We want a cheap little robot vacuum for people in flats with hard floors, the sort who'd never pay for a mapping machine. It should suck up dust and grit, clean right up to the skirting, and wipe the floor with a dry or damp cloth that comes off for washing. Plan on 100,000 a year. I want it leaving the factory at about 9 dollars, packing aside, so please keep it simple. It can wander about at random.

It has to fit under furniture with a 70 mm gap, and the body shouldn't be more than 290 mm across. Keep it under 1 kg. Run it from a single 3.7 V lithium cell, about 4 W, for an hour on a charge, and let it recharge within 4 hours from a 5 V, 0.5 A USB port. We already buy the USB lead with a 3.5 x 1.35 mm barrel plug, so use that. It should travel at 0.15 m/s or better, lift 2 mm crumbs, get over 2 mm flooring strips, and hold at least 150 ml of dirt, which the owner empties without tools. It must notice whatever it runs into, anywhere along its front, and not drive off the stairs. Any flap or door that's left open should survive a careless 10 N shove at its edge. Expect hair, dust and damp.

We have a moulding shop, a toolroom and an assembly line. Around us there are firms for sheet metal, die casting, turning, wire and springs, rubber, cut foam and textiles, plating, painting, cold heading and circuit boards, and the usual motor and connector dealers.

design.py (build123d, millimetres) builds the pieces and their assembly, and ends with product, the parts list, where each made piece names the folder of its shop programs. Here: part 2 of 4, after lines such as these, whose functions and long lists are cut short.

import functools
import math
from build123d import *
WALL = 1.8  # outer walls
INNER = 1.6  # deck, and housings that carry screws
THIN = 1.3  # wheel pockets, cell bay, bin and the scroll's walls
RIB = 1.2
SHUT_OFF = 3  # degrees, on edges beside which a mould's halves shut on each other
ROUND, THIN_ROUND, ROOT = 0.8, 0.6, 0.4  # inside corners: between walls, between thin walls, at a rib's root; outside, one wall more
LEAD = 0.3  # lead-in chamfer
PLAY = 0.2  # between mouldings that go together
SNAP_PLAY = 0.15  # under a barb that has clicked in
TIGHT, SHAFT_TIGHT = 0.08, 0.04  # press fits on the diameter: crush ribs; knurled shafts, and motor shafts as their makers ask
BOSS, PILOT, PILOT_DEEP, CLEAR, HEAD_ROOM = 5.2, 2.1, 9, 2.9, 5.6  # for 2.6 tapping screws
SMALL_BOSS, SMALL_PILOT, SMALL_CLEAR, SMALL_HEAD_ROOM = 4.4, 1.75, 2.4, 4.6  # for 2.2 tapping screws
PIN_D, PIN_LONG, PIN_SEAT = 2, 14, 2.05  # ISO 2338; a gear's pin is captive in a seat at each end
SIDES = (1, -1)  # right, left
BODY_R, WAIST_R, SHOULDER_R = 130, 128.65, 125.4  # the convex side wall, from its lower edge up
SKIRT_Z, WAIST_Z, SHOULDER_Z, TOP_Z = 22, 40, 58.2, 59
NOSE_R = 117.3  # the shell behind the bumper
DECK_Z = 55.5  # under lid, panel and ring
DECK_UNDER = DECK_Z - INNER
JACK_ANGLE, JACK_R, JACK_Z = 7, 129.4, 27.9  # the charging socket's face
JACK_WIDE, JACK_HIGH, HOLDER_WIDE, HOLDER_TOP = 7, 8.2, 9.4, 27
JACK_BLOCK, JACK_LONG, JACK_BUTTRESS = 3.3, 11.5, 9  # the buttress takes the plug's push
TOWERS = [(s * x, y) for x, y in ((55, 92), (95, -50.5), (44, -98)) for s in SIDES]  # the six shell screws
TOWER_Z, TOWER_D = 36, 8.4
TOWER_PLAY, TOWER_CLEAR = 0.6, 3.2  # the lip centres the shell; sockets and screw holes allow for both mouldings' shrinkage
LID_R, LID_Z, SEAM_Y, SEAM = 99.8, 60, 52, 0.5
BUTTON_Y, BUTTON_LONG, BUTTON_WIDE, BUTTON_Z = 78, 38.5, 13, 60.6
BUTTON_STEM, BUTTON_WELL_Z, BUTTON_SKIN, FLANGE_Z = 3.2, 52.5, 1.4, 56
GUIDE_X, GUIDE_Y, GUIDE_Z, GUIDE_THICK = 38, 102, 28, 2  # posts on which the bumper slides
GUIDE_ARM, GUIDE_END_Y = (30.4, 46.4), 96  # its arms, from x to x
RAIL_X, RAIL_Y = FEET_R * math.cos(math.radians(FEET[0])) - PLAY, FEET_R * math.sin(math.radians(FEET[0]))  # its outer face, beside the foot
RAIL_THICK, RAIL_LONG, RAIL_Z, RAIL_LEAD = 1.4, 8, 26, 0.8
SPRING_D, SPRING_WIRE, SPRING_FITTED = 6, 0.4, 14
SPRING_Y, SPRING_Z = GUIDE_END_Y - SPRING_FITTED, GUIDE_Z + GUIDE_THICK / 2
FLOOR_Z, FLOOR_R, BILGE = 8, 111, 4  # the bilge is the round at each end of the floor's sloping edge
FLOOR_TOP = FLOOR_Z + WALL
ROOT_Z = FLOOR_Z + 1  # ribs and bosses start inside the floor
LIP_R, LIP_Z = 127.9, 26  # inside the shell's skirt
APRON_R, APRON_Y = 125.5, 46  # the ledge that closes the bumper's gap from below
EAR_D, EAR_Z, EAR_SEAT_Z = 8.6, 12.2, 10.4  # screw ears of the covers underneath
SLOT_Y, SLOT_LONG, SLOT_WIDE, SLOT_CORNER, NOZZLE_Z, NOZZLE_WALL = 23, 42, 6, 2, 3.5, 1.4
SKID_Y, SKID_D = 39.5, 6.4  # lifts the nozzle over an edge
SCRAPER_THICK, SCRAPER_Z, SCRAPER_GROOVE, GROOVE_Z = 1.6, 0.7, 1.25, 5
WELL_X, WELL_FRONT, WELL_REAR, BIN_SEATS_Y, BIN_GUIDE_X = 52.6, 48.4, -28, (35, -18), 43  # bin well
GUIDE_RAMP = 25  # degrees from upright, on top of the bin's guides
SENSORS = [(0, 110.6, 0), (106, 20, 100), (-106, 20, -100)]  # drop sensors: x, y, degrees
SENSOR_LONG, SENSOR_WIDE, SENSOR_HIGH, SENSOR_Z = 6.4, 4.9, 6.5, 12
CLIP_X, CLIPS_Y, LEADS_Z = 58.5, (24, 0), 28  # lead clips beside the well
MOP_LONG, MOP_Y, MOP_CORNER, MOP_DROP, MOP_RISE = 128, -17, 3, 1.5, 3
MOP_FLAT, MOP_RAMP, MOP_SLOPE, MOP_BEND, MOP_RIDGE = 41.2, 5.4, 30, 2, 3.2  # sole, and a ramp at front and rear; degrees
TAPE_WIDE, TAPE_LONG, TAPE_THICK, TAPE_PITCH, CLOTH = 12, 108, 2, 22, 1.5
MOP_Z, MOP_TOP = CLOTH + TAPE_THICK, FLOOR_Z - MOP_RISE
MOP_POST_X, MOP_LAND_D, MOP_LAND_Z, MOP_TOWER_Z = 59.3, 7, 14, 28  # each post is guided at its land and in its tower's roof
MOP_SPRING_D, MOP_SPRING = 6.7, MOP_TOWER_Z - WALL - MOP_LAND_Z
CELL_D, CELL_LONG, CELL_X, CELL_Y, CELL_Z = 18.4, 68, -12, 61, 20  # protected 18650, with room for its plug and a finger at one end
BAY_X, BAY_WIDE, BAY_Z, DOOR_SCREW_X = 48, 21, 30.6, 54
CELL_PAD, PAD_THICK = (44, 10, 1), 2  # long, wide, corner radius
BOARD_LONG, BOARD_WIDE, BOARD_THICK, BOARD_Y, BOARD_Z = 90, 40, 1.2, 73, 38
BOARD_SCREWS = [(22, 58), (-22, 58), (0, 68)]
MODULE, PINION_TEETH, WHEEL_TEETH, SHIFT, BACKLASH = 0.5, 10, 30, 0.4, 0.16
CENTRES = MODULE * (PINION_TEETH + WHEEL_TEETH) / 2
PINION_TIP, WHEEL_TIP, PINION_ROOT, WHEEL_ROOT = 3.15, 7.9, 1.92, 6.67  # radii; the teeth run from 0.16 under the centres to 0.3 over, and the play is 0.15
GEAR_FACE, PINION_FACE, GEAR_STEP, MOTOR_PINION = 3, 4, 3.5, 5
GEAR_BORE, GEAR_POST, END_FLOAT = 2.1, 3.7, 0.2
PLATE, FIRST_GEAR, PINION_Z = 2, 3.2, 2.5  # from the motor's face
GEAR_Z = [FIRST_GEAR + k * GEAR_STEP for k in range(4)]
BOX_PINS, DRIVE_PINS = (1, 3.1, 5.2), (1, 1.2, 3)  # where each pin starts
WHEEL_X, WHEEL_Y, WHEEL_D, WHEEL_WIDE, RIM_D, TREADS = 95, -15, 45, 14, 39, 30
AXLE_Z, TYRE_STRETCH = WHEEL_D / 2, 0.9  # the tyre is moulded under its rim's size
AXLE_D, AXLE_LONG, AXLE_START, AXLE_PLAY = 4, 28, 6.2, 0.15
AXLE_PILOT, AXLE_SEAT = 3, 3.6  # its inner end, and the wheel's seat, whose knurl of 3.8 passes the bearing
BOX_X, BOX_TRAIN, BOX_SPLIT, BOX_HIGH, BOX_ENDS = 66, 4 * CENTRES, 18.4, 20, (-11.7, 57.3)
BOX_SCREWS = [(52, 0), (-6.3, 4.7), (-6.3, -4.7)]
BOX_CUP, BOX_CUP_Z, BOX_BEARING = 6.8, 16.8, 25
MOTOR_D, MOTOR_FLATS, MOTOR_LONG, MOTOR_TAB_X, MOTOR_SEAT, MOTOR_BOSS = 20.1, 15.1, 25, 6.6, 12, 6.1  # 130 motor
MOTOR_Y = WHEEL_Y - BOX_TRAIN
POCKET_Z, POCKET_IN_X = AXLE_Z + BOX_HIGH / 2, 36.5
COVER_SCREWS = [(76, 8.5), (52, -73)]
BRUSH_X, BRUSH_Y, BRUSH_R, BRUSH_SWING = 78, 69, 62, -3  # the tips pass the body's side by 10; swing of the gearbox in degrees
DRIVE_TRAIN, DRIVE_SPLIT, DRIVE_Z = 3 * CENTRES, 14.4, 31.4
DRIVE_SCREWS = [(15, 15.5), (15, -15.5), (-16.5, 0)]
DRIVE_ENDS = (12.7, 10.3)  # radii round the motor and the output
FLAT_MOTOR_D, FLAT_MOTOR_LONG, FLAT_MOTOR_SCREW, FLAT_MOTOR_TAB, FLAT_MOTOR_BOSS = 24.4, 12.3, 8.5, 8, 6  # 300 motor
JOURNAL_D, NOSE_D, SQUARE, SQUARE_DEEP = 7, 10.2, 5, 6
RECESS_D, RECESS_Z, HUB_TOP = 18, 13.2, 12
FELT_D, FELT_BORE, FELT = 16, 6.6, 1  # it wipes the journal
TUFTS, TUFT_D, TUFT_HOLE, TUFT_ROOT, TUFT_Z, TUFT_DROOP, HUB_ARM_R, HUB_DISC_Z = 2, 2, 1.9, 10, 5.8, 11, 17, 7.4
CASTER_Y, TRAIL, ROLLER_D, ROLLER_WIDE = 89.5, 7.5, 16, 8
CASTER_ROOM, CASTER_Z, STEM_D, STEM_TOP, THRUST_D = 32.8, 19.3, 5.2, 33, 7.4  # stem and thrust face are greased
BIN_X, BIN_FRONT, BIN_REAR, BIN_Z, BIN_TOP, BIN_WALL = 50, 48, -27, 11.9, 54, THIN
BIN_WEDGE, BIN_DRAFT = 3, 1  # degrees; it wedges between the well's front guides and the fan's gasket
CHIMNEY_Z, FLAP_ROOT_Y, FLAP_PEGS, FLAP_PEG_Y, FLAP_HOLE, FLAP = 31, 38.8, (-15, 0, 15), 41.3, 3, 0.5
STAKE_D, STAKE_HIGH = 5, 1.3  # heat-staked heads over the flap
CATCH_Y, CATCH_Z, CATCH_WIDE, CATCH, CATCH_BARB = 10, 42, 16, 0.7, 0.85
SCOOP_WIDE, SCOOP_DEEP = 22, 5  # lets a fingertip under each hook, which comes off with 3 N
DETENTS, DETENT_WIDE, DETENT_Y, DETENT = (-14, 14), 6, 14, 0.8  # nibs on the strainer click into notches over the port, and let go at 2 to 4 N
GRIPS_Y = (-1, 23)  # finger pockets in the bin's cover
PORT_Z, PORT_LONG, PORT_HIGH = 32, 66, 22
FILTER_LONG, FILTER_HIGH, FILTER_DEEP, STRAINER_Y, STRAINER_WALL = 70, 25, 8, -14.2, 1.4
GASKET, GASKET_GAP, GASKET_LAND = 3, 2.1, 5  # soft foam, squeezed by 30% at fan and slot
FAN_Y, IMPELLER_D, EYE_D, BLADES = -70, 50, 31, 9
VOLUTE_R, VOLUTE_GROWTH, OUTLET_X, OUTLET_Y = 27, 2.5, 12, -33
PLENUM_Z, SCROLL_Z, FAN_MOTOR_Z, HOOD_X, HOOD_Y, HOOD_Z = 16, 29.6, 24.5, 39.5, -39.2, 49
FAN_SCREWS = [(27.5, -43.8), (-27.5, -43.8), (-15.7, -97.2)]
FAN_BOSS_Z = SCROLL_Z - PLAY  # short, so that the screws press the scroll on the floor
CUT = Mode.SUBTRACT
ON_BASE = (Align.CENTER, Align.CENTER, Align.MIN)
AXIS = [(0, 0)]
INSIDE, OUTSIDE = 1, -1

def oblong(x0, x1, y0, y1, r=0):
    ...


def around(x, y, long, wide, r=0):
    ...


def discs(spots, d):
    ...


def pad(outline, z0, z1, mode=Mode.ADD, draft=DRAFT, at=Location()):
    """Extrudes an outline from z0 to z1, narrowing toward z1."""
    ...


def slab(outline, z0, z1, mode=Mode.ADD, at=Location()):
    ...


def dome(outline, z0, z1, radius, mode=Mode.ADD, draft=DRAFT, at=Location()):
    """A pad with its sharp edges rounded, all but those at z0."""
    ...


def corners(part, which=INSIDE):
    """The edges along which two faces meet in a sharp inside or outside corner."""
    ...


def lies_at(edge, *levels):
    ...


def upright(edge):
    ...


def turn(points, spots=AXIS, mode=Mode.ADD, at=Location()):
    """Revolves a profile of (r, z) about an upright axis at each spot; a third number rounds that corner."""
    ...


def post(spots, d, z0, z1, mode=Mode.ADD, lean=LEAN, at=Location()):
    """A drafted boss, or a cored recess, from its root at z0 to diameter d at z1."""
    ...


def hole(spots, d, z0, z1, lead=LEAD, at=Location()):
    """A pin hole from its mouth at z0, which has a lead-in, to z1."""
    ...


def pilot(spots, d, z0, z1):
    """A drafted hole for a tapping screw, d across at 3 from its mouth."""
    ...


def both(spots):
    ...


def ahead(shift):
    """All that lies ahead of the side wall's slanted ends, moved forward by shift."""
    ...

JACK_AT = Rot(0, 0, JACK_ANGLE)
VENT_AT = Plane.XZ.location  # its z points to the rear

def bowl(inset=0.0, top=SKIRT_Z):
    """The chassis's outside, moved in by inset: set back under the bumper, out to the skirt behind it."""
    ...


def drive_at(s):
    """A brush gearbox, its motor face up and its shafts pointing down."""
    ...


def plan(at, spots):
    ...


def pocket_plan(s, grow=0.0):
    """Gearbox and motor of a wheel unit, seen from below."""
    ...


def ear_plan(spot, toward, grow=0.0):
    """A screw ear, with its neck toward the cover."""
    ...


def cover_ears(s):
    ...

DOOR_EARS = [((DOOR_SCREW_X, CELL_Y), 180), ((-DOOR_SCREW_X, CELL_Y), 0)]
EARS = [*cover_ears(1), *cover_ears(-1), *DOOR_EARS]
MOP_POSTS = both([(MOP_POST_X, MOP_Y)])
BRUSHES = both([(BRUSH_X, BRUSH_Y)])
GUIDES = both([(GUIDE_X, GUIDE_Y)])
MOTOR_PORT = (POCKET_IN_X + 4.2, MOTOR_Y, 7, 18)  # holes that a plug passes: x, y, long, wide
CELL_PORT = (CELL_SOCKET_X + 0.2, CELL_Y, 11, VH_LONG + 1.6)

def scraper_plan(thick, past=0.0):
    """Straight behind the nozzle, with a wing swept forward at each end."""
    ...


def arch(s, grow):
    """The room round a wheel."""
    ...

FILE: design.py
def make_chassis():
    drive_bosses = [spot for s in SIDES for spot in plan(drive_at(s), DRIVE_SCREWS)]
    ear_spots = [spot for spot, _ in EARS]
    with BuildPart() as pan:  # the bowl, the lip that enters the skirt, the apron and the socket's holder
        turn([(LIP_R - 4.5, SKIRT_Z), (LIP_R, SKIRT_Z), (LIP_R - 0.05, LIP_Z - 0.5), (LIP_R - 0.5, LIP_Z), (LIP_R - INNER, LIP_Z),
              (LIP_R - INNER - 0.05, SKIRT_Z + WALL), (LIP_R - 4.5 + WALL / 2, SKIRT_Z + WALL)])
        pad(ahead(-WALL - 0.4), LIP_Z, SKIRT_Z - 1, CUT)
        with BuildSketch(Plane.XY.offset(SKIRT_Z)):
            Circle(APRON_R)
            Circle(NOSE_R - 1, mode=CUT)
            add(oblong(-BODY_R, BODY_R, APRON_Y, BODY_R), mode=Mode.INTERSECT)
        extrude(amount=-INNER)
        add(bowl() - bowl(WALL, LID_Z))
        fillet([e for e in corners(pan.part) if lies_at(e, SKIRT_Z - INNER) and e.length > APRON_R], ROUND)
        pad(oblong(JACK_R - JACK_BLOCK, BODY_R - 0.15, -HOLDER_WIDE / 2, HOLDER_WIDE / 2), SKIRT_Z, HOLDER_TOP, at=JACK_AT)
        pad(around(JACK_R - 1, 0, 6, JACK_WIDE + 0.1), HOLDER_TOP, JACK_Z - JACK_HIGH / 2, CUT, at=JACK_AT)
        with BuildPart() as rails:  # for the bumper's outer feet, which drop in over a lead-in
            pad(around(RAIL_X - RAIL_THICK / 2, RAIL_Y, RAIL_THICK, RAIL_LONG), SKIRT_Z, RAIL_Z)
            chamfer(rails.faces().sort_by(Axis.Z)[-1].edges().sort_by(Axis.X)[-1], RAIL_LEAD)
            mirror(about=Plane.YZ)
    with BuildPart() as nozzle:  # with the scraper's holder behind it and the skid ahead
        pad(around(0, SLOT_Y, SLOT_LONG + 2 * NOZZLE_WALL + 0.6, SLOT_WIDE + 2 * NOZZLE_WALL + 0.6, SLOT_CORNER + NOZZLE_WALL), FLOOR_Z, NOZZLE_Z, draft=3)
        slab(oblong(-SLOT_LONG, SLOT_LONG, 0, SLOT_Y), NOZZLE_Z, GROOVE_Z, CUT)
        pad(scraper_plan(SCRAPER_GROOVE + 2 * THIN, THIN + PLAY), FLOOR_Z, GROOVE_Z)
        turn([(0, NOZZLE_Z), (SKID_D / 2, NOZZLE_Z), (SKID_D / 2 + FLOOR_Z - NOZZLE_Z, FLOOR_Z), (0, FLOOR_Z)], [(0, SKID_Y)])
    with BuildPart() as guides:  # their tops are ramps, on which the bin centres itself
        ramp = lambda inner, high: inner + high * math.tan(math.radians(GUIDE_RAMP))
        for s in SIDES:
            for y in BIN_SEATS_Y:
                pad(oblong(s * (BIN_X - 0.5), s * (WELL_X + 1), y - 0.8, y + 0.8), ROOT_Z, BIN_Z + 14)
        pad(around(0, 0, 2 * ramp(BIN_X - 0.6, 10), 120), BIN_Z + 14, BIN_Z + 4, CUT, GUIDE_RAMP)
        for s in SIDES:
            pad(oblong(s * BIN_GUIDE_X - RIB, s * BIN_GUIDE_X + RIB, bin_front(ROOT_Z), WELL_FRONT + 1.5), ROOT_Z, BIN_TOP - 4, draft=BIN_DRAFT)
        pad(oblong(-BIN_X, BIN_X, 0, ramp(BIN_FRONT - 0.3, 4)), BIN_TOP - 4, BIN_TOP - 8, CUT, GUIDE_RAMP)
    with BuildPart() as housings:  # the bin's well; housings for cell, wheel units, caster, brush hubs and screw ears; mop towers and lead clips
        pad(oblong(-WELL_X - 1.6, WELL_X + 1.6, WELL_REAR - 1.6, WELL_FRONT + 1.6, 2.7), ROOT_Z, DECK_UNDER - PLAY, draft=0.55)
        dome(oblong(-BAY_X - THIN, BAY_X + THIN, 0, CELL_Y + BAY_WIDE / 2 + THIN), ROOT_Z, BAY_Z + THIN, THIN_ROUND + THIN)
        for s in SIDES:
            add(arch(s, THIN))
            dome(pocket_plan(s, THIN + 0.35), ROOT_Z, POCKET_Z + THIN, THIN_ROUND + THIN)
        fillet(corners(housings.part), ROUND)
        dome(discs([(0, CASTER_Y)], CASTER_ROOM + 2 * INNER + PLAY), ROOT_Z, CASTER_Z + INNER, ROUND + INNER)
        post([(0, CASTER_Y)], STEM_D + 3.6, CASTER_Z, STEM_TOP - PLAY)
        dome(discs(BRUSHES, RECESS_D + 2 * INNER), ROOT_Z, DRIVE_Z - DRIVE_SPLIT - PLATE, THIN_ROUND + INNER)
        for spot, toward in EARS:
            dome(ear_plan(spot, toward, PLAY + INNER), ROOT_Z, EAR_Z + INNER, INNER)
        fillet(corners(housings.part), ROUND)
        for s in SIDES:
            pad(around(s * MOP_POST_X, MOP_Y, 11.8, MOP_LAND_D + 0.5 + 2 * THIN), ROOT_Z, MOP_TOWER_Z)
            for y in CLIPS_Y:
                pad(oblong(s * (CLIP_X + 1.9), s * (CLIP_X + 3.7), y - 2.5, y + 2.5), ROOT_Z, LEADS_Z + 6)
                pad(oblong(s * (WELL_X + 1), s * (CLIP_X + 2.5), y - 0.7, y + 0.7), ROOT_Z, LEADS_Z - 3.5)
        fillet([e for e in corners(housings.part) if upright(e)], ROUND)
        pad(oblong(-WELL_X - 0.4, WELL_X + 0.4, WELL_REAR - 0.4, WELL_FRONT + 0.4, 1.5), DECK_UNDER, FLOOR_Z, CUT, 0.55)
        pad(around(0, WELL_REAR, 2 * HOOD_X + 2.4, 10), DECK_UNDER, FLOOR_Z, CUT)
        slab(discs(AXIS, 2 * BODY_R), ROOT_Z, FLOOR_TOP)
        fillet([e for e in corners(housings.part) if lies_at(e, FLOOR_TOP)], THIN_ROUND)
    with BuildPart() as bosses:
        post(TOWERS, TOWER_D, ROOT_Z, TOWER_Z + 1.5)
        post(ear_spots, BOSS, EAR_Z, EAR_SEAT_Z + 10)
        post(drive_bosses, BOSS, ROOT_Z, DRIVE_Z - DRIVE_SPLIT)
        post(FAN_SCREWS, BOSS, ROOT_Z, FAN_BOSS_Z)
        post(BOARD_SCREWS, SMALL_BOSS, BAY_Z + 1, BOARD_Z)
    with BuildPart() as holders:  # the bin's seats, the drop sensors' sockets and the charging socket's buttress
        for x, y in both([(BIN_X - 3, y) for y in BIN_SEATS_Y]):
            slab(around(x, y, 12, RIB), ROOT_Z, BIN_Z)
        for x, y, angle in SENSORS:
            pad(around(0, 0, SENSOR_LONG + 2.8, SENSOR_WIDE + 2.8), ROOT_Z, SENSOR_Z + 3, at=Location((x, y), angle))
        pad(oblong(JACK_R - JACK_LONG - JACK_BUTTRESS, JACK_R - JACK_LONG + 0.1, -0.9, 0.9), ROOT_Z, JACK_Z, at=JACK_AT)
    with BuildPart() as fittings:  # the same on both sides
        # post and rails for the bumper's arm
        post([(GUIDE_X, GUIDE_Y)], BOSS, ROOT_Z, GUIDE_Z + GUIDE_THICK + PLAY)
        pad(around(GUIDE_X, GUIDE_Y, 10, 1.5), ROOT_Z, GUIDE_Z - 1)
        pad(around(GUIDE_X, GUIDE_Y, 1.5, 10), ROOT_Z, GUIDE_Z - 1)
        for x in (GUIDE_X - 5.3, GUIDE_X + 5.3):
            pad(oblong(x - 0.75, x + 0.75, GUIDE_END_Y - 1, GUIDE_Y + 3), ROOT_Z, GUIDE_Z)
        # trough for the spring; its back wall also props the board
        pad(around(GUIDE_X, SPRING_Y - 0.7, SPRING_D + 3.4, 1.8), ROOT_Z, BOARD_Z - 2.8)
        pad(around(GUIDE_X - 2.5, SPRING_Y - 0.7, 3.4, 1.2), BOARD_Z - 2.8, BOARD_Z)
        for x, top in ((-3.8, SPRING_Z + 2), (0, SPRING_Z - SPRING_D / 2), (3.8, SPRING_Z + 2)):
            pad(around(GUIDE_X + x, SPRING_Y + 2.5, 1.5, 6), ROOT_Z, top)
        # rest under the brush motor
        pad(around(*plan(drive_at(1), AXIS)[0], 14, 1.4), ROOT_Z, DRIVE_Z - DRIVE_SPLIT - PLATE)
        mirror(about=Plane.YZ)
    with BuildPart() as rooms:  # they open downward
        for s in SIDES:
            add(arch(s, 0))
            dome(pocket_plan(s, 0.35), FLOOR_Z, POCKET_Z, THIN_ROUND)
            slab(around(s * MOTOR_PORT[0], *MOTOR_PORT[1:], 1), POCKET_Z, POCKET_Z + THIN)
            pad(around(s * MOP_POST_X, MOP_Y, 9.8, MOP_LAND_D + 0.5, 1), FLOOR_Z, MOP_TOWER_Z - WALL)
        dome(around(0, CELL_Y, 2 * BAY_X, BAY_WIDE), FLOOR_Z, BAY_Z, THIN_ROUND)
        slab(around(*CELL_PORT, 1), BAY_Z, BAY_Z + THIN)
        for spot, toward in EARS:
            pad(ear_plan(spot, toward, PLAY), FLOOR_Z, EAR_Z)
    with BuildPart() as openings:
        dome(discs([(0, CASTER_Y)], CASTER_ROOM + PLAY), FLOOR_Z, CASTER_Z, ROUND)
        post([(0, CASTER_Y)], STEM_D + PLAY, CASTER_Z, STEM_TOP)
        dome(discs(BRUSHES, RECESS_D), FLOOR_Z, RECESS_Z, THIN_ROUND)
        post(TOWERS, HEAD_ROOM, FLOOR_Z, TOWER_Z - WALL)
        post(FAN_SCREWS, PILOT + 0.5, FLOOR_Z, SCROLL_Z - PILOT_DEEP - RIB)  # tall bosses are cored from below
        post(GUIDES, PILOT + 0.5, FLOOR_Z, GUIDE_Z + GUIDE_THICK - PILOT_DEEP - RIB)
        pad(around(0, SLOT_Y, SLOT_LONG, SLOT_WIDE, SLOT_CORNER), NOZZLE_Z, FLOOR_TOP)
        slab(scraper_plan(SCRAPER_GROOVE, PLAY), GROOVE_Z, FLOOR_Z)
        turn([(0, NOZZLE_Z + WALL), (SKID_D / 2 - 0.7, NOZZLE_Z + WALL), (SKID_D / 2 - 0.7 + FLOOR_Z - NOZZLE_Z, FLOOR_TOP), (0, FLOOR_TOP)], [(0, SKID_Y)])
        for x, y, angle in SENSORS:
            slab(around(0, 0, SENSOR_LONG + PLAY, SENSOR_WIDE + PLAY), SENSOR_Z, SENSOR_Z + 3, at=Location((x, y), angle))
            pad(around(0, 0, SENSOR_LONG - 1, SENSOR_WIDE - 1.4, 1), FLOOR_Z, SENSOR_Z, at=Location((x, y), angle))
    with BuildPart() as chassis:
        add([housings.part, bosses.part, fittings.part])
        fillet([e for e in corners(chassis.part) if lies_at(e, FLOOR_TOP, EAR_Z + INNER, BAY_Z + THIN)], ROOT)
        add([guides.part, holders.part])
        add(bowl(0.5, LID_Z), mode=Mode.INTERSECT)
        add([pan.part, nozzle.part])
        add([rooms.part, openings.part], mode=CUT)
        hole(BRUSHES, NOSE_D + PLAY, DRIVE_Z - DRIVE_SPLIT - PLATE, RECESS_Z)
        hole(TOWERS, BOSS + TOWER_PLAY, TOWER_Z + 1.5, TOWER_Z)
        hole(TOWERS, TOWER_CLEAR, TOWER_Z, TOWER_Z - WALL, 0)
        pilot(ear_spots, PILOT, EAR_Z, EAR_SEAT_Z + 8.7)
        hole(MOP_POSTS, BOSS + 0.5, MOP_TOWER_Z - WALL, MOP_TOWER_Z, 0)
        pilot(drive_bosses, PILOT, DRIVE_Z - DRIVE_SPLIT, FLOOR_TOP)
        pilot(FAN_SCREWS, PILOT, FAN_BOSS_Z, SCROLL_Z - PILOT_DEEP)
        pilot(BOARD_SCREWS, SMALL_PILOT, BOARD_Z, BAY_Z + 1.4)
        pilot(GUIDES, PILOT, GUIDE_Z + GUIDE_THICK + PLAY, GUIDE_Z + GUIDE_THICK - PILOT_DEEP)
    return chassis.part


def screw_ears(ears):
    for spot, toward in ears:
        pad(ear_plan(spot, toward), FLOOR_Z, EAR_Z)
        pad(oblong(EAR_D / 2, EAR_D, -HEAD_ROOM / 2, HEAD_ROOM / 2), EAR_Z, FLOOR_TOP, CUT, at=Location(spot, toward))
    spots = [spot for spot, _ in ears]
    hole(spots, HEAD_ROOM, FLOOR_Z, EAR_SEAT_Z, 0)
    hole(spots, CLEAR, EAR_SEAT_Z, EAR_Z, 0)


def make_right_wheel_cover():
    with BuildPart() as cover:
        slab(pocket_plan(1, 0.1), FLOOR_Z, FLOOR_TOP)
        screw_ears(cover_ears(1))
        with BuildSketch(mode=Mode.PRIVATE) as ribs:  # they stiffen it, and hold the gearbox up in its pocket
            for x in (BOX_X + 2, BOX_X + BOX_SPLIT - 4):
                add(oblong(x - RIB / 2, x + RIB / 2, MOTOR_Y - 8, WHEEL_Y + 11))
            for y in (MOTOR_Y - 8, MOTOR_Y + 8):
                add(oblong(POCKET_IN_X + 2, BOX_X + 2 + RIB / 2, y - RIB / 2, y + RIB / 2))
            add(around(COVER_SCREWS[1][0], MOTOR_Y, RIB, 16))
        pad(ribs.sketch, FLOOR_TOP, AXLE_Z - BOX_HIGH / 2)
        behind = BOX_X - MOTOR_LONG - PLAY  # a wall keeps the motor in its seat
        pad(oblong(behind - 1.5, behind, MOTOR_Y - 8, MOTOR_Y + 8), FLOOR_TOP, AXLE_Z - MOTOR_BOSS / 2 - 0.6)
    return cover.part


def make_left_wheel_cover():
    with BuildPart() as cover:
        add(make_right_wheel_cover().mirror(Plane.YZ))
    return cover.part


def make_battery_door():
    with BuildPart() as door:
        slab(around(0, CELL_Y, 2 * (BAY_X - PLAY), BAY_WIDE - 2 * PLAY, THIN_ROUND), FLOOR_Z, FLOOR_TOP)
        for x in (-24, 0, 24):  # cradles
            pad(around(CELL_X + x, CELL_Y, RIB + 0.2, CELL_D - 2), FLOOR_TOP, CELL_Z - 5)
        with Locations((CELL_X, CELL_Y, CELL_Z)):
            Cylinder(CELL_D / 2, CELL_LONG, rotation=(0, 90, 0), mode=CUT)
        screw_ears(DOOR_EARS)
        for s in SIDES:  # end stops
            pad(around(CELL_X + s * (CELL_LONG / 2 + 1.05), CELL_Y, THIN, 10), FLOOR_TOP, CELL_Z - 6)
    return door.part


def make_cell_pad():
    with BuildPart() as foam:
        slab(around(0, 0, *CELL_PAD), 0, PAD_THICK)
    return foam.part


def make_scraper():
    with BuildPart() as blade:
        slab(scraper_plan(SCRAPER_THICK), GROOVE_Z, FLOOR_Z)
        pad(scraper_plan(SCRAPER_THICK), GROOVE_Z, SCRAPER_Z, draft=5)
    return blade.part


MOP_KNEE = Vector(MOP_FLAT / 2, CLOTH)  # y and z, where the cloth's back leaves the sole
MOP_WAY = Vector(math.cos(math.radians(MOP_SLOPE)), math.sin(math.radians(MOP_SLOPE)))
MOP_EDGE = MOP_KNEE + MOP_WAY * MOP_RAMP


def even_section(half):
    """A section across y from the corners of its front half."""
    corners = [tuple(corner)[:2] for corner in half]
    with BuildSketch() as section:
        Polygon(*corners, *[(-y, z) for y, z in corners[::-1]], align=None)
    return section.sketch


def make_mop_plate():
    """A tray: the tapes lie between two ridges, whose outer flanks are the ramps."""
    spots, top = both([(MOP_POST_X, 0)]), MOP_TOWER_Z + MOP_DROP
    ridge, deck = MOP_KNEE.X - MOP_RIDGE, MOP_Z + THIN
    hollow = MOP_KNEE + Vector(-THIN * math.tan(math.radians(MOP_SLOPE / 2)), THIN)
    with BuildPart() as plate:
        with BuildSketch(Plane.YZ):
            add(even_section([(ridge - 0.2, MOP_Z), (ridge, CLOTH), MOP_KNEE, MOP_EDGE, (MOP_EDGE.X + 0.1, MOP_TOP)]))
        extrude(amount=MOP_LONG, both=True)
        fillet([e for e in plate.edges().filter_by(Axis.X) if abs(abs(e.center().Y) - MOP_KNEE.X) < 0.01], MOP_BEND)
        pad(around(0, 0, MOP_LONG, 2 * MOP_EDGE.X + 1, MOP_CORNER), MOP_TOP, 0, Mode.INTERSECT, 1)
        with BuildPart(mode=CUT):
            with BuildSketch(Plane.YZ):
                add(even_section([(ridge + THIN - 0.2, deck), (ridge + THIN, hollow.Y), hollow, hollow + MOP_WAY * ((MOP_TOP - hollow.Y) / MOP_WAY.Y)]))
            extrude(amount=MOP_LONG, both=True)
            pad(around(0, 0, MOP_LONG - 2 * THIN, 4 * MOP_EDGE.X), MOP_TOP, 0, Mode.INTERSECT, 1)
        for x, _ in both([(MOP_POST_X + e * (MOP_LAND_D + RIB / 2) / 2, 0) for e in SIDES]):  # a rib under each side of each post
            pad(around(x, 0, RIB, 2 * ridge + 1), MOP_Z, CLOTH)
        post(spots, MOP_LAND_D, deck, MOP_LAND_Z)
        turn([(0, MOP_LAND_Z), (BOSS / 2 + 0.15, MOP_LAND_Z), (BOSS / 2, top - LEAD), (BOSS / 2 - LEAD, top), (0, top)], spots)
        post(spots, MOP_LAND_D - 2 * THIN - PLAY, MOP_Z, MOP_LAND_Z - THIN, CUT)  # cored from below
        post(spots, PILOT + 0.5, MOP_LAND_Z - THIN, top - PILOT_DEEP - RIB, CUT)
        pilot(spots, PILOT, top, top - PILOT_DEEP)
    return plate.part


def make_mop_tape():
    with BuildPart() as tape:
        Box(TAPE_LONG, TAPE_WIDE, TAPE_THICK, align=ON_BASE)
    return tape.part


def make_mop_cloth():
    """Cut flat, and laid round the plate's ramps."""
    down = Vector(MOP_WAY.Y, -MOP_WAY.X)
    with BuildPart() as cloth:
        with BuildSketch(Plane.YZ) as section:
            add(even_section([(MOP_KNEE.X + CLOTH * math.tan(math.radians(MOP_SLOPE / 2)), 0), MOP_EDGE + down * CLOTH, MOP_EDGE, MOP_KNEE]))
            for z, radius in ((0, MOP_BEND + CLOTH), (CLOTH, MOP_BEND)):
                fillet([v for v in section.vertices() if abs(v.Y - z) < 0.01 and abs(v.X) > MOP_KNEE.X - 0.01], radius)
        extrude(amount=MOP_LONG / 2, both=True)
        fillet([e for e in cloth.edges() if abs(e.length - CLOTH) < 0.01 and abs(e.center().Y) > MOP_EDGE.X], MOP_CORNER)
    return cloth.part


# Gearboxes, wheels, brushes and caster; the teeth are 20 degree involutes, the pinions shifted out and the wheels in, with radial flanks under the base circle
def teeth(count, shift, tip, root, start):
    pitch, pressure = MODULE * count / 2, math.radians(20)
    base, foot = pitch * math.cos(pressure), root + MODULE / 4
    thick = MODULE * (math.pi / 2 + 2 * shift * math.tan(pressure)) - BACKLASH / 2
    involute = lambda r: math.tan(math.acos(base / r)) - math.acos(base / r)
    half = lambda r: thick / 2 / pitch + involute(pitch) - involute(r)
    point = lambda r, angle: (r * math.cos(angle), r * math.sin(angle))
    step, flank = 2 * math.pi / count, (base, (base + tip) / 2, tip)
    with BuildSketch() as outline:
        with BuildLine():
            for k in range(count):
                middle = (k + start) * step
                ThreePointArc(*[point(r, middle - half(r)) for r in flank])
                Line(point(tip, middle - half(tip)), point(tip, middle + half(tip)))
                ThreePointArc(*[point(r, middle + half(r)) for r in flank[::-1]])
                gap = (middle + half(base), middle + step - half(base))
                ThreePointArc(point(foot, gap[0]), point(root, middle + step / 2), point(foot, gap[1]))
                for angle in gap:
                    Line(point(foot, angle), point(base, angle))
        make_face()
    return outline.sketch


def pinion_teeth():
    return teeth(PINION_TEETH, SHIFT, PINION_TIP, PINION_ROOT, 0)


def wheel_teeth():
    return teeth(WHEEL_TEETH, -SHIFT, WHEEL_TIP, WHEEL_ROOT, 0.5)


def make_motor_pinion():
    with BuildPart() as pinion:
        extrude(pinion_teeth(), MOTOR_PINION)
        hole(AXIS, PIN_D - SHAFT_TIGHT, 0, MOTOR_PINION, 0.2)
    return pinion.part


def make_cluster_gear():
    with BuildPart() as gear:
        extrude(wheel_teeth(), GEAR_FACE)
        extrude(pinion_teeth(), GEAR_FACE + PINION_FACE)
        hole(AXIS, GEAR_BORE, 0, GEAR_FACE + PINION_FACE)
    return gear.part


def make_axle_gear():
    long = BOX_SPLIT - END_FLOAT - GEAR_Z[3]
    with BuildPart() as gear:
        extrude(wheel_teeth(), GEAR_FACE)
        post(AXIS, AXLE_D + 3.4, GEAR_FACE, long)
        hole(AXIS, AXLE_D - SHAFT_TIGHT, 0, long)
    return gear.part


def make_brush_gear():
    """The brush drive's output: wheel, journal and square in one."""
    shoulder = DRIVE_Z - HUB_TOP - GEAR_Z[2]
    thrust = DRIVE_SPLIT - END_FLOAT - GEAR_Z[2]
    with BuildPart() as gear:
        extrude(wheel_teeth(), GEAR_FACE)
        post(AXIS, JOURNAL_D + 2, GEAR_FACE, thrust)
        post(AXIS, JOURNAL_D - 0.1, thrust, shoulder)
        pad(around(0, 0, SQUARE, SQUARE, 0.6), shoulder, shoulder + SQUARE_DEEP)
        pilot(AXIS, SMALL_PILOT, shoulder + SQUARE_DEEP, 0)
        hole(AXIS, GEAR_BORE, 0, DRIVE_PINS[2] + PIN_LONG + 0.6 - GEAR_Z[2])
    return gear.part


def stations(count):
    return [(k * CENTRES, 0) for k in range(1, count + 1)]


def gear_posts(pins):
    """In a gear case: each post sets its gear's height and takes one end of its pin."""
    for spot, z, pin in zip(stations(len(pins)), GEAR_Z, pins):
        post([spot], GEAR_POST, PLATE, z - END_FLOAT)
        hole([spot], PIN_SEAT, z - END_FLOAT, pin, 0.15)
        if pin > PLATE + 1:  # cored from outside
            post([spot], 1.8, 0, pin - RIB, CUT)


def cover_posts(pins, split):
    for spot, z, pin in zip(stations(len(pins)), GEAR_Z, pins):
        end = z + GEAR_FACE + PINION_FACE + END_FLOAT
        post([spot], GEAR_POST + 0.4, split, end)
        floor = pin + PIN_LONG + END_FLOAT
        hole([spot], PIN_SEAT, end, floor)
        if floor < split - 1:  # cored from outside
            post([spot], 1.8, split + PLATE, floor + RIB, CUT)


def can(grow=0.0):
    """The outline of a 130 motor."""
    with BuildSketch() as outline:
        Circle(MOTOR_D / 2 + grow)
        Rectangle(2 * MOTOR_D, MOTOR_FLATS + 2 * grow, mode=Mode.INTERSECT)
    return outline.sketch


def motor_seat(mouth, floor, at=Location()):
    """A drafted socket; four narrow ribs, moulded 0.15 proud and drawn as crushed, grip the can"""
    ribs_end = (mouth + floor) / 2
    with BuildSketch() as ribs:
        Rectangle(1.1, MOTOR_FLATS + 1.4)
        Rectangle(MOTOR_D + 1.4, 1.1)
        add(can(-TIGHT / 2), mode=CUT)
    with BuildPart() as socket:
        pad(can(0.3), mouth, floor)
        fillet([e for e in socket.edges() if lies_at(e, floor)], ROUND)
    add(socket.part.moved(at), mode=CUT)
    pad(can(0.3 + LEAD), mouth, mouth + math.copysign(0.6, floor - mouth), CUT, 30, at)
    slab(ribs.sketch, floor, ribs_end, at=at)


def box_plan(inset=0.0):
    return oblong(BOX_ENDS[0] + inset, BOX_ENDS[1] - inset, inset - BOX_HIGH / 2, BOX_HIGH / 2 - inset, 5 - inset)


def make_wheel_gear_case():
    with BuildPart() as case:
        pad(box_plan(), THIN_ROUND, BOX_SPLIT)
        pad(box_plan(), THIN_ROUND, 0, draft=45)  # chamfer that clears the pocket's rounded corners
        pad(box_plan(1.45), BOX_SPLIT, PLATE, CUT)
        pad(can(INNER), THIN_ROUND, -MOTOR_SEAT)
        motor_seat(-MOTOR_SEAT, 0)
        hole(AXIS, MOTOR_BOSS + 0.1, 0, PLATE)
        gear_posts(BOX_PINS)
        post([(BOX_TRAIN, 0)], AXLE_PILOT + 3, PLATE, GEAR_Z[2] - 0.6)
        hole([(BOX_TRAIN, 0)], AXLE_PILOT + AXLE_PLAY, GEAR_Z[2] - 0.6, AXLE_START - END_FLOAT)
        post([(BOX_TRAIN, 0)], AXLE_PILOT, 0, AXLE_START - END_FLOAT - RIB, CUT)
        post(BOX_SCREWS, SMALL_BOSS - 0.2, PLATE, BOX_CUP_Z)
        for x, y in BOX_SCREWS:  # ribs tie the bosses to the wall
            pad(oblong(0, 4.6, -0.7, 0.7), PLATE, BOX_CUP_Z - 2, at=Location((x, y), math.copysign(90, y) if y else 0))
        pilot(BOX_SCREWS, SMALL_PILOT, BOX_CUP_Z, BOX_CUP_Z - 6)
        post(BOX_SCREWS, SMALL_PILOT + 0.25, 0, BOX_CUP_Z - 7.2, CUT)  # cored from outside
    return case.part


def make_wheel_gear_cover():
    with BuildPart() as cover:
        slab(box_plan(0.4), BOX_SPLIT, BOX_SPLIT + PLATE)  # set back from the pocket's rounded corners
        slab(box_plan(1.55) - box_plan(2.55), BOX_SPLIT - 1, BOX_SPLIT)  # lapped seam
        post(BOX_SCREWS, BOX_CUP, BOX_SPLIT, BOX_CUP_Z)
        hole(BOX_SCREWS, SMALL_HEAD_ROOM, BOX_SPLIT + PLATE, BOX_SPLIT, 0)
        hole(BOX_SCREWS, SMALL_CLEAR, BOX_SPLIT, BOX_CUP_Z, 0)
        cover_posts(BOX_PINS, BOX_SPLIT)
        post([(BOX_TRAIN, 0)], AXLE_D + 3.6, BOX_SPLIT + PLATE, BOX_BEARING)
        hole([(BOX_TRAIN, 0)], AXLE_D + AXLE_PLAY, BOX_SPLIT, BOX_BEARING)
    return cover.part


AXLE_STEPS = (GEAR_Z[3] - AXLE_START, BOX_BEARING - AXLE_START)  # the full diameter carries the gear and runs in the cover
AXLE_PROFILE = [(0, 0), (AXLE_PILOT / 2 - LEAD, 0), (AXLE_PILOT / 2, LEAD), (AXLE_PILOT / 2, AXLE_STEPS[0] - 0.8), (AXLE_D / 2, AXLE_STEPS[0]), (AXLE_D / 2, AXLE_STEPS[1]),
                (AXLE_SEAT / 2, AXLE_STEPS[1] + 0.4), (AXLE_SEAT / 2, AXLE_LONG - LEAD), (AXLE_SEAT / 2 - LEAD, AXLE_LONG), (0, AXLE_LONG)]


def make_axle():
    """Knurled under gear and wheel, and drawn plain"""
    with BuildPart() as axle:
        turn(AXLE_PROFILE)
    return axle.part


def rim_profile(grow=0.0):
    """The tyre's seat, with a ridge that keeps it on."""
    r, half = RIM_D / 2 + grow, WHEEL_WIDE / 2
    return [(r - 0.07, -half), (r, -1.6), (r + 0.7, -0.9), (r + 0.7, 0.9), (r, 1.6), (r - 0.07, half)]


def make_wheel_hub():
    """z points outward."""
    half, r = WHEEL_WIDE / 2, RIM_D / 2
    boss_end = BOX_X + BOX_BEARING + END_FLOAT + 0.1 - WHEEL_X
    with BuildPart() as hub:
        turn([*rim_profile(), (0, half), (0, boss_end), (3.6, boss_end), (3.65, 0), (r - INNER, 0), (r - INNER + 0.1, -half)])
        with BuildSketch(mode=Mode.PRIVATE) as pockets:  # between six ribs
            Circle(r - INNER - PLAY)
            Circle(3.65 + PLAY, mode=CUT)
            with PolarLocations(r / 2, 6):
                Rectangle(r, RIB - 0.1, mode=CUT)
        dome(pockets.sketch, 0, half - WALL, ROUND, CUT)
        hole(AXIS, AXLE_SEAT - SHAFT_TIGHT, boss_end, BOX_X + AXLE_START + AXLE_LONG - WHEEL_X)
    return hub.part


def make_tyre():
    """As moulded, before it is stretched on its rim."""
    half, r = WHEEL_WIDE / 2, WHEEL_D / 2
    with BuildPart() as tyre:
        turn([*rim_profile(-TYRE_STRETCH / 2), (r - 0.6, half), (r, half - 0.6), (r, 0.6 - half), (r - 0.6, -half)])
        for s in SIDES:  # two staggered rows of tread
            with BuildSketch():
                with PolarLocations(r, TREADS, 90 / TREADS * s):
                    Rectangle(1.8, 1.5)
            extrude(amount=s * half, mode=CUT)
    return tyre.part


def drive_plan(inset=0.0):
    (big, small), lean = DRIVE_ENDS, math.asin((DRIVE_ENDS[0] - DRIVE_ENDS[1]) / DRIVE_TRAIN)
    rim = lambda x, r, s: (x + (r - inset) * math.sin(lean), s * (r - inset) * math.cos(lean))
    with BuildSketch() as outline:
        with BuildLine():
            ThreePointArc(rim(0, big, 1), (inset - big, 0), rim(0, big, -1))
            Line(rim(0, big, -1), rim(DRIVE_TRAIN, small, -1))
            ThreePointArc(rim(DRIVE_TRAIN, small, -1), (DRIVE_TRAIN + small - inset, 0), rim(DRIVE_TRAIN, small, 1))
            Line(rim(DRIVE_TRAIN, small, 1), rim(0, big, 1))
        make_face()
    return outline.sketch


FLAT_MOTOR_SCREWS = [(0, s * FLAT_MOTOR_SCREW) for s in SIDES]


def make_brush_gear_case():
    with BuildPart() as case:
        pad(drive_plan(), DRIVE_SPLIT, 0)
        for x, y in DRIVE_SCREWS:
            with BuildSketch(Plane.XY.offset(DRIVE_SPLIT)):
                with Locations(Location((x, y), -math.copysign(90, y) if y else 0)):
                    Circle(3.4)
                    Rectangle(7, 6.8, align=(Align.MIN, Align.CENTER))
            extrude(amount=-PLATE)
        pad(drive_plan(1.5), DRIVE_SPLIT, PLATE, CUT)
        hole(DRIVE_SCREWS, CLEAR, DRIVE_SPLIT, DRIVE_SPLIT - PLATE, 0)
        hole(AXIS, FLAT_MOTOR_BOSS + 0.1, 0, PLATE)
        hole(FLAT_MOTOR_SCREWS, 2.2, 0, PLATE, 0)
        gear_posts(DRIVE_PINS)
    return case.part


def make_brush_gear_plate():
    with BuildPart() as plate:
        slab(drive_plan(), DRIVE_SPLIT, DRIVE_SPLIT + PLATE)
        with BuildPart():  # spigot: it holds for handling, and in the robot the chassis clamps the plate
            slab(drive_plan(1.5 - TIGHT / 2) - drive_plan(2.45), DRIVE_SPLIT - 1, DRIVE_SPLIT)
        cover_posts(DRIVE_PINS[:2], DRIVE_SPLIT)
        post([(DRIVE_TRAIN, 0)], NOSE_D, DRIVE_SPLIT + PLATE, DRIVE_Z - RECESS_Z)
        hole([(DRIVE_TRAIN, 0)], JOURNAL_D + PLAY, DRIVE_SPLIT, DRIVE_Z - RECESS_Z)
    return plate.part


def make_felt_washer():
    with BuildPart() as washer:
        Cylinder(FELT_D / 2, FELT, align=ON_BASE)
        Hole(FELT_BORE / 2)
    return washer.part


TUFT_AT = [Rot(0, 0, k * 360 / TUFTS) * Pos(TUFT_ROOT, 0, TUFT_Z) * Rot(0, 90 + TUFT_DROOP, 0) for k in range(TUFTS)]
BRUSH_SCREW_Z = HUB_TOP - SQUARE_DEEP - 1.4

def brush_hub_blank():
    low, floor = BRUSH_SCREW_Z - 1.9, HUB_TOP - SQUARE_DEEP
    with BuildPart() as hub:
        turn([(0, HUB_TOP), (4.9, HUB_TOP), (5, HUB_DISC_Z), (11, HUB_DISC_Z), (10.8, HUB_DISC_Z - 1.2), (4.6, HUB_DISC_Z - 2), (4.3, low), (0, low)])
        for k in range(TUFTS):
            pad(oblong(3, HUB_ARM_R, -2, 2), HUB_DISC_Z, low, at=Rot(0, 0, k * 360 / TUFTS))
        pad(around(0, 0, SQUARE + 0.1, SQUARE + 0.1, 0.4), HUB_TOP, floor, CUT)
        hole(AXIS, SMALL_HEAD_ROOM, low, BRUSH_SCREW_Z, 0)
        hole(AXIS, SMALL_CLEAR, BRUSH_SCREW_Z, floor, 0)
    return hub.part


def make_brush_hub():
    with BuildPart() as hub:
        add(brush_hub_blank())
        for at in TUFT_AT:
            hole(AXIS, TUFT_HOLE, HUB_ARM_R - TUFT_ROOT + 1, 0, 0, at)
    return hub.part


def make_tuft():
    """A bundle of nylon bristles: z along its hole, x downward. Free, its tip would lie 4 under the floor, which bends it up."""
    droop, bound, strand = math.radians(TUFT_DROOP), HUB_ARM_R - TUFT_ROOT + 2, 0.27
    out, down = BRUSH_R - TUFT_ROOT, TUFT_Z - strand - 0.02
    tip_x, tip_z = down * math.cos(droop) - out * math.sin(droop), out * math.cos(droop) + down * math.sin(droop)
    with BuildPart() as tuft:
        Cylinder(TUFT_D / 2, bound, align=ON_BASE)
        for k in range(-2, 3):
            root = Vector(0.3 * (-1) ** k, 0.28 * k, bound - 0.5)
            with BuildLine() as way:
                TangentArc(root, (tip_x, 1.6 * k, tip_z), tangent=(0, 0, 1))
            with BuildSketch(Plane(root)):
                Circle(strand)
            sweep(path=way.line)
    return tuft.part


ROLLER_AT = Pos(0, -TRAIL, ROLLER_D / 2) * Rot(0, 90, 0)


def make_caster_fork():
    under, cheek = ROLLER_D + 1, ROLLER_WIDE / 2 + 0.3
    with BuildPart() as fork:
        turn([(0, under), (CASTER_ROOM / 2 - 1, under), (CASTER_ROOM / 2 - 1.1, CASTER_Z - 0.4), (THRUST_D / 2 + LEAD, CASTER_Z - 0.4), (THRUST_D / 2, CASTER_Z), (0, CASTER_Z)])
        post(AXIS, STEM_D, CASTER_Z, STEM_TOP)
        with BuildPart():
            with BuildSketch(Plane.YZ):
                Polygon((-TRAIL - 4.5, under), (-TRAIL - 3, 6.5), (-TRAIL - 1.5, 5), (-TRAIL + 1.8, 5), (7, under - 2), (7.1, under), align=None)
            extrude(amount=PIN_LONG, both=True)
            pad(around(0, 0, PIN_LONG + 0.2, 30), under, 4, Mode.INTERSECT)
            pad(around(0, 0, 2 * cheek + 0.1, 30), 4, under, CUT)
        pilot(AXIS, PILOT, STEM_TOP, STEM_TOP - PILOT_DEEP)
        post(AXIS, PILOT + 0.3, under, STEM_TOP - PILOT_DEEP - RIB, CUT)  # cored from below
        hole(AXIS, PIN_D - SHAFT_TIGHT, PIN_LONG / 2 + 0.1, -PIN_LONG / 2 - 0.1, 0, ROLLER_AT)
    return fork.part


def make_caster_roller():
    r, half = ROLLER_D / 2, ROLLER_WIDE / 2
    side = [(2.4, half), (2.5, 0.9), (r - 2.2, 0.9), (r - 2.1, half)]
    with BuildPart() as roller:
        with BuildSketch(Plane.XZ):
            with BuildLine():
                Polyline((r - 0.7, -half), *[(x, -z) for x, z in side[::-1]], (0, -half), (0, half), *side, (r - 0.7, half))
                ThreePointArc((r - 0.7, half), (r, 0), (r - 0.7, -half))
            make_face()
        revolve(axis=Axis.Z)
        hole(AXIS, PIN_D + PLAY, half, -half)
    return roller.part


# The air way: bin, filter, gaskets and fan
def bin_rear(z):
    return BIN_REAR + (BIN_TOP - z) * math.tan(math.radians(BIN_WEDGE))


def bin_front(z):
    return BIN_FRONT - (BIN_TOP - z) * math.tan(math.radians(BIN_DRAFT))


PORT_AT = Pos(0, bin_rear(PORT_Z), PORT_Z) * Rot(90 + BIN_WEDGE, 0, 0)  # on the bin's rear face, z pointing to the fan


def port(y0, y1, notches=()):
    """The window between bin and hood, cored along y."""
    with BuildPart() as window:
        slab(around(0, PORT_Z, PORT_LONG, PORT_HIGH, 2), -y0, -y1, at=VENT_AT)
        for x in notches:
            slab(oblong(x - DETENT_WIDE / 2 - 0.5, x + DETENT_WIDE / 2 + 0.5, PORT_Z, PORT_Z + DETENT_Y + 0.1), -y0, -y1, at=VENT_AT)
    return window.part


def bin_body(inset, mode):
    """The bin's outside, or the room in it."""
    low = BIN_Z + inset
    side = inset + BIN_FRONT - bin_front(low)
    top = oblong(inset - BIN_X, BIN_X - inset, BIN_REAR + inset, BIN_FRONT - inset, 4 - inset)
    foot = oblong(side - BIN_X, BIN_X - side, bin_rear(low) + inset, BIN_FRONT - side, 4 - inset)
    loft([Pos(0, 0, low) * foot, Pos(0, 0, BIN_TOP) * top], ruled=True, mode=mode)


PEG_SPOTS, PEG_D = [(x, FLAP_PEG_Y) for x in FLAP_PEGS], FLAP_HOLE - PLAY
STAKED_PEG = [(0, 0), (PEG_D / 2, 0), (PEG_D / 2, FLAP), (STAKE_D / 2, FLAP), (STAKE_D / 2, FLAP + 0.5), (PEG_D / 2, FLAP + STAKE_HIGH), (0, FLAP + STAKE_HIGH)]


def bin_tub():
    frame_x, frame_z = FILTER_LONG / 2 + STRAINER_WALL + PLAY, PORT_Z - FILTER_HIGH / 2 - STRAINER_WALL
    scoop = lambda s, grow: oblong(s * (BIN_X - SCOOP_DEEP - grow), s * (BIN_X + 5), CATCH_Y - SCOOP_WIDE / 2 - grow, CATCH_Y + SCOOP_WIDE / 2 + grow)
    with BuildPart() as room:
        bin_body(BIN_WALL, Mode.ADD)
        # inlet chimney with the flap's deck ahead of it, and a scoop for each of the cover's hooks
        pad(oblong(-SLOT_LONG / 2 - BIN_WALL, SLOT_LONG / 2 + BIN_WALL, SLOT_Y - SLOT_WIDE / 2 - BIN_WALL, BIN_FRONT + 5, SLOT_CORNER), BIN_Z + 1, CHIMNEY_Z, CUT)
        for s in SIDES:
            dome(scoop(s, BIN_WALL), BIN_Z + 1, CATCH_Z + BIN_WALL, THIN_ROUND + BIN_WALL, CUT)
        fillet([e for e in corners(room.part, OUTSIDE) if not lies_at(e, BIN_TOP)], THIN_ROUND)
    with BuildPart() as tub:
        bin_body(0, Mode.ADD)
        fillet(tub.faces().sort_by(Axis.Z)[0].edges(), THIN_ROUND + BIN_WALL)
        add(room.part, mode=CUT)
        for s in SIDES:  # channel and ledge for the strainer
            with BuildSketch(mode=Mode.PRIVATE) as channel:
                add(oblong(s * frame_x, s * (frame_x + 2), BIN_REAR - 1, STRAINER_Y + 2))
                add(oblong(s * (frame_x - 2), s * (frame_x + 1), STRAINER_Y, STRAINER_Y + 2))
            with BuildPart():
                pad(channel.sketch, BIN_Z + 1, frame_z + FILTER_HIGH)
                pad(oblong(s * (frame_x - 5.5), s * (frame_x - 4.2), BIN_REAR, STRAINER_Y), BIN_Z + 1, frame_z)
                bin_body(1, Mode.INTERSECT)
        fillet([e for e in corners(tub.part) if e.length < FILTER_HIGH / 2 and (e @ 0.5).Z < frame_z or (e @ 0.5).Y < STRAINER_Y - 1 and upright(e)], ROOT)
        # the chimney is open to its full width, and the deck is cored from below
        pad(around(0, SLOT_Y, SLOT_LONG, SLOT_WIDE, SLOT_CORNER), BIN_Z, CHIMNEY_Z, CUT)
        dome(oblong(-SLOT_LONG / 2, SLOT_LONG / 2, SLOT_Y + SLOT_WIDE / 2 + INNER, BIN_FRONT - 2.4, 1), BIN_Z, CHIMNEY_Z - BIN_WALL, THIN_ROUND, CUT)
        for s in SIDES:
            dome(scoop(s, 0), BIN_Z, CATCH_Z, THIN_ROUND, CUT)
            pad(oblong(s * (BIN_X - 1), s * (BIN_X + CATCH), CATCH_Y - CATCH_WIDE / 2, CATCH_Y + CATCH_WIDE / 2), BIN_TOP, CATCH_Z)  # catch
        add(port(BIN_REAR, BIN_REAR + 4, DETENTS), mode=CUT)
    return tub.part


def make_dust_bin():
    """Its pegs are moulded plain, and heat-staked over the flap."""
    with BuildPart() as tub:
        add(bin_tub())
        turn(STAKED_PEG, PEG_SPOTS, at=Pos(0, 0, CHIMNEY_Z))
    return tub.part


TAB_X = BIN_X + CATCH + 0.1
HOOK_WINDOW_X = TAB_X - 1.6


def make_bin_cover():
    rim = lambda inset: oblong(inset - BIN_X, BIN_X - inset, BIN_REAR + inset, BIN_FRONT - inset, 4 - inset)
    with BuildPart() as cover:
        slab(rim(0), BIN_TOP, DECK_Z)
        slab(rim(BIN_WALL + 0.15) - rim(BIN_WALL + 0.15 + RIB), BIN_TOP - 2, BIN_TOP)
        for y in GRIPS_Y:
            dome(around(0, y, 35, 19, 6), BIN_TOP, DECK_Z - 10.5, ROUND + 1.5, draft=2)
            dome(around(0, y, 32, 16, 4.5), DECK_Z, DECK_Z - 9, ROUND, CUT, 2)
        fillet([e for f in cover.faces() if abs(f.center().Z - BIN_TOP) < 0.01 and len(f.inner_wires()) > 1 for e in f.edges()], ROUND)
        for s in SIDES:  # snap hooks, each moulded through a window
            slab(oblong(s * (BIN_X - 1), s * (TAB_X + 1.45), CATCH_Y - CATCH_WIDE / 2 - 3, CATCH_Y + CATCH_WIDE / 2 + 3), BIN_TOP, DECK_Z)
            with BuildPart():
                with BuildSketch(Plane.XZ.offset(-CATCH_Y)):
                    barb = CATCH_Z - SNAP_PLAY
                    Polygon(*[(s * x, z) for x, z in ((TAB_X + 0.13, BIN_TOP), (TAB_X, barb), (TAB_X - CATCH_BARB, barb), (TAB_X - CATCH_BARB, barb - 0.5),
                                                      (TAB_X + 0.2, barb - 2.4), (TAB_X + 1.25, barb - 2.4), (TAB_X + 1.41, BIN_TOP))], align=None)
                extrude(amount=CATCH_WIDE, both=True)
                pad(around(s * BIN_X, CATCH_Y, 10, CATCH_WIDE), BIN_TOP, CATCH_Z - 3, Mode.INTERSECT, SHUT_OFF)
            slab(oblong(s * HOOK_WINDOW_X, s * (TAB_X + 0.13), CATCH_Y - CATCH_WIDE / 2, CATCH_Y + CATCH_WIDE / 2), BIN_TOP, DECK_Z, CUT)
    return cover.part


FLAP_OUTLINE = (-SLOT_LONG / 2 - 1.2, SLOT_LONG / 2 + 1.2, SLOT_Y - SLOT_WIDE / 2 - 1.2 - FLAP_PEG_Y, 4.6, 1)  # about its pegs


def make_inlet_flap():
    with BuildPart() as flap:
        slab(oblong(*FLAP_OUTLINE), 0, FLAP)
        hole([(x, 0) for x in FLAP_PEGS], FLAP_HOLE, 0, FLAP, 0)
    return flap.part


STRAINER_AT = Plane((0, STRAINER_Y, PORT_Z), (1, 0, 0), (0, -1, 0)).location


def make_strainer():
    """A tray for the pleated filter, with a grid toward the dust; z points to the fan."""
    long, high = FILTER_LONG + 2 * STRAINER_WALL, FILTER_HIGH + 2 * STRAINER_WALL
    on_wall = STRAINER_AT.inverse() * PORT_AT
    with BuildPart() as tray:
        pad(around(0, 0, long, high, 1), 0, 12)
        for x in DETENTS:  # lugs that cover the notches
            pad(oblong(x - DETENT_WIDE / 2 - 2, x + DETENT_WIDE / 2 + 2, high / 2 - 1, DETENT_Y + 1.3), 0, 12)
        slab(around(0, 0, 100, 60), -BIN_WALL - 0.03, 5, CUT, on_wall)  # its rim lies on the bin's leaning wall
        for x in DETENTS:  # nibs; the bin's leaning wall springs over them
            with BuildSketch(Plane(on_wall * Pos(x, DETENT_Y, -BIN_WALL) * Plane.YZ.location)):
                Polygon((-1.3, -0.1), (0.1, -0.1), (-0.65, DETENT), (-0.8, DETENT), align=None)
            extrude(amount=DETENT_WIDE / 2, both=True)
        pad(around(0, 0, FILTER_LONG + 0.16, FILTER_HIGH + 0.16), 12, RIB, CUT)
        slab(oblong(-12, 12, high / 2 - 1, BIN_TOP - PORT_Z - PLAY, 0.5), 0, RIB)  # grip
        with BuildSketch():
            with GridLocations(2.8, 12, 24, 2):
                Rectangle(1.5, 10.5)
        extrude(amount=RIB, mode=CUT)
    return tray.part


def make_filter():
    pleats, paper = 14, 0.5
    xs = [-FILTER_LONG / 2 + 0.6 + k * (FILTER_LONG - 1.2) / (2 * pleats) for k in range(2 * pleats + 1)]
    fold = [(x, (FILTER_DEEP - 2 * paper) * (k % 2)) for k, x in enumerate(xs)]
    with BuildPart() as element:
        slab(around(0, 0, FILTER_LONG, FILTER_HIGH) - around(0, 0, FILTER_LONG - 1.6, FILTER_HIGH - 1.6), 0, FILTER_DEEP)
        with BuildSketch(Plane.XZ):
            Polygon(*fold, *[(x, z + 2 * paper) for x, z in fold[::-1]], align=None)
        extrude(amount=FILTER_HIGH / 2 - 0.4, both=True)
    return element.part


FAN_GASKET = (PORT_LONG + 2 * GASKET_LAND, PORT_HIGH + 2 * GASKET_LAND, 3), (PORT_LONG, PORT_HIGH, 2)  # outline and opening: long, wide, corner radius
SLOT_GASKET = (SLOT_LONG + 8, SLOT_WIDE + 6.6, 4), (SLOT_LONG, SLOT_WIDE, SLOT_CORNER)


def make_fan_gasket():
    with BuildPart() as gasket:
        slab(around(0, 0, *FAN_GASKET[0]) - around(0, 0, *FAN_GASKET[1]), 0, GASKET)
    return gasket.part


def make_slot_gasket():
    with BuildPart() as gasket:
        slab(around(0, 0, *SLOT_GASKET[0]) - around(0, 0, *SLOT_GASKET[1]), 0, GASKET)
    return gasket.part


def volute(grow=0.0, past=0.0):
    """A two-centre spiral round the fan's axis, with its outlet to the rear."""
    small, side = VOLUTE_R + grow, VOLUTE_R + 2 * VOLUTE_GROWTH + grow
    tongue = (OUTLET_X - grow, FAN_Y - math.sqrt(small ** 2 - (OUTLET_X - grow) ** 2))
    with BuildSketch() as outline:
        with BuildLine():
            ThreePointArc((side, FAN_Y), (VOLUTE_GROWTH, FAN_Y + small + VOLUTE_GROWTH), (-small, FAN_Y))
            ThreePointArc((-small, FAN_Y), (0, FAN_Y - small), tongue)
            Polyline(tongue, (tongue[0], FAN_Y + OUTLET_Y - past), (side, FAN_Y + OUTLET_Y - past), (side, FAN_Y))
        make_face()
    return outline.sketch


SHOULDER_X, SHOULDER_Y = 33, -49.5  # the step from hood to scroll


def hood(inset):
    """Its front leans with the bin's rear wall, and is flat to its edges for the gasket."""
    wall = inset * THIN
    with BuildPart() as body:
        pad(oblong(wall - HOOD_X, HOOD_X - wall, HOOD_Y + wall, BIN_REAR + 5), FLOOR_TOP, HOOD_Z - wall)
        slab(around(0, 0, 100, 80), -10, GASKET_GAP + inset * INNER, CUT, PORT_AT)
        seat = [] if inset else body.faces().sort_by(Axis.Y)[-1].edges()
        fillet([e for e in body.edges() if not lies_at(e, FLOOR_TOP) and e not in seat], THIN_ROUND + THIN - wall)
    return body.part


def make_scroll():
    """A hood that faces the bin leads the air down under the scroll's floor and up through its eye."""
    with BuildPart() as duct:
        dome(oblong(THIN - SHOULDER_X, SHOULDER_X - THIN, SHOULDER_Y + THIN, HOOD_Y + 3), FLOOR_TOP, SCROLL_Z - THIN, THIN_ROUND)
        pad(volute(THIN), SCROLL_Z, PLENUM_Z, CUT)
        add(hood(1))
        with BuildPart() as plenum:
            pad(volute(0.1, -THIN), FLOOR_TOP, PLENUM_Z)
            fillet([e for e in plenum.edges() if lies_at(e, PLENUM_Z)], THIN_ROUND)
    with BuildPart() as spiral:
        pad(volute(0, 2), SCROLL_Z, PLENUM_Z + INNER)
        fillet([e for e in spiral.edges() if lies_at(e, PLENUM_Z + INNER)], THIN_ROUND)
    with BuildPart() as scroll:
        add(hood(0))
        pad(oblong(-SHOULDER_X, SHOULDER_X, SHOULDER_Y, HOOD_Y + 3, THIN_ROUND + THIN), FLOOR_TOP, SCROLL_Z)
        pad(volute(THIN + 0.2), FLOOR_TOP, SCROLL_Z)
        post(FAN_SCREWS[2:], BOSS + 3, FLOOR_TOP, SCROLL_Z)
        fillet([e for e in corners(scroll.part) if upright(e)], THIN_ROUND)
        add([duct.part, spiral.part], mode=CUT)
        hole([(0, FAN_Y)], EYE_D, PLENUM_Z, PLENUM_Z + INNER, 0.6)
        post(FAN_SCREWS, BOSS + PLAY, FLOOR_TOP, SCROLL_Z, CUT)
        post(FAN_SCREWS[2:], BOSS + PLAY, FLOOR_TOP, FLOOR_TOP + THIN_ROUND + LEAD, CUT, 1)  # clears the round at its boss's root
        add(port(BIN_REAR - 4, BIN_REAR + 1), mode=CUT)
    return scroll.part


def make_scroll_cover():
    top, on_axis = SCROLL_Z + INNER, Pos(0, FAN_Y)
    with BuildPart() as cover:
        with BuildSketch(Plane.XY.offset(SCROLL_Z)):
            add(volute(THIN))
            add(oblong(1 - SHOULDER_X, SHOULDER_X - 1, SHOULDER_Y, HOOD_Y, 3))
            with Locations(FAN_SCREWS[2]):
                Circle(BOSS / 2 + 1.5)
            add(oblong(-HOOD_X, HOOD_X, HOOD_Y - THIN_ROUND, 0), mode=CUT)
        extrude(amount=INNER)
        slab(volute(-0.15, -0.2) - volute(-1.15, -1.2), SCROLL_Z - 0.7, SCROLL_Z)  # spigot
        pad(can(INNER), SCROLL_Z, FAN_MOTOR_Z - INNER, at=on_axis)
        pad(can(INNER), top, FAN_MOTOR_Z + MOTOR_SEAT, at=on_axis)
        fillet([e for e in corners(cover.part) if (e @ 0.5 - Vector(0, FAN_Y, SCROLL_Z)).length < MOTOR_D], ROUND)
        motor_seat(FAN_MOTOR_Z + MOTOR_SEAT, FAN_MOTOR_Z, on_axis)
        hole([(0, FAN_Y)], MOTOR_BOSS + 0.1, FAN_MOTOR_Z, FAN_MOTOR_Z - INNER)
        hole(FAN_SCREWS, CLEAR, top, SCROLL_Z, 0)
    return cover.part


IMPELLER_Z = FAN_MOTOR_Z - 8.8  # the end of its hub
DISC_Z = SCROLL_Z - 2.2  # the underside of its back disc


def make_impeller():
    r, dish = IMPELLER_D / 2, FAN_MOTOR_Z - INNER - 0.8
    with BuildPart() as impeller:
        turn([(0, IMPELLER_Z), (2.4, IMPELLER_Z), (2.8, dish - RIB), (12.9, dish - RIB), (15.2, DISC_Z), (r - 0.05, DISC_Z), (r, DISC_Z + RIB), (14.4, DISC_Z + RIB), (12.1, dish), (0, dish)])
        with BuildSketch(mode=Mode.PRIVATE) as blade:  # curved backward, for clockwise running
            with BuildLine():
                arc = ThreePointArc((16.8, 0), (19.9, 5), (21.2, 11.4))
            SlotArc(arc, 1.35)
        for k in range(BLADES):
            pad(blade.sketch, DISC_Z, PLENUM_Z + INNER + 0.8, draft=1, at=Rot(0, 0, k * 360 / BLADES))
        hole(AXIS, PIN_D - SHAFT_TIGHT, dish, IMPELLER_Z)
    return impeller.part


# Springs and board
def spring(long, d=SPRING_D):
    """The room that a coil takes"""
    with BuildPart() as coil:
        Cylinder(d / 2, long, align=ON_BASE)
        Hole(d / 2 - SPRING_WIRE)
    return coil.part


BUTTON_SPRING = BUTTON_Z - BUTTON_SKIN - BUTTON_WELL_Z


def make_bumper_spring():
    return spring(SPRING_FITTED)


def make_button_spring():
    return spring(BUTTON_SPRING)


def make_mop_spring():
    return spring(MOP_SPRING, MOP_SPRING_D)
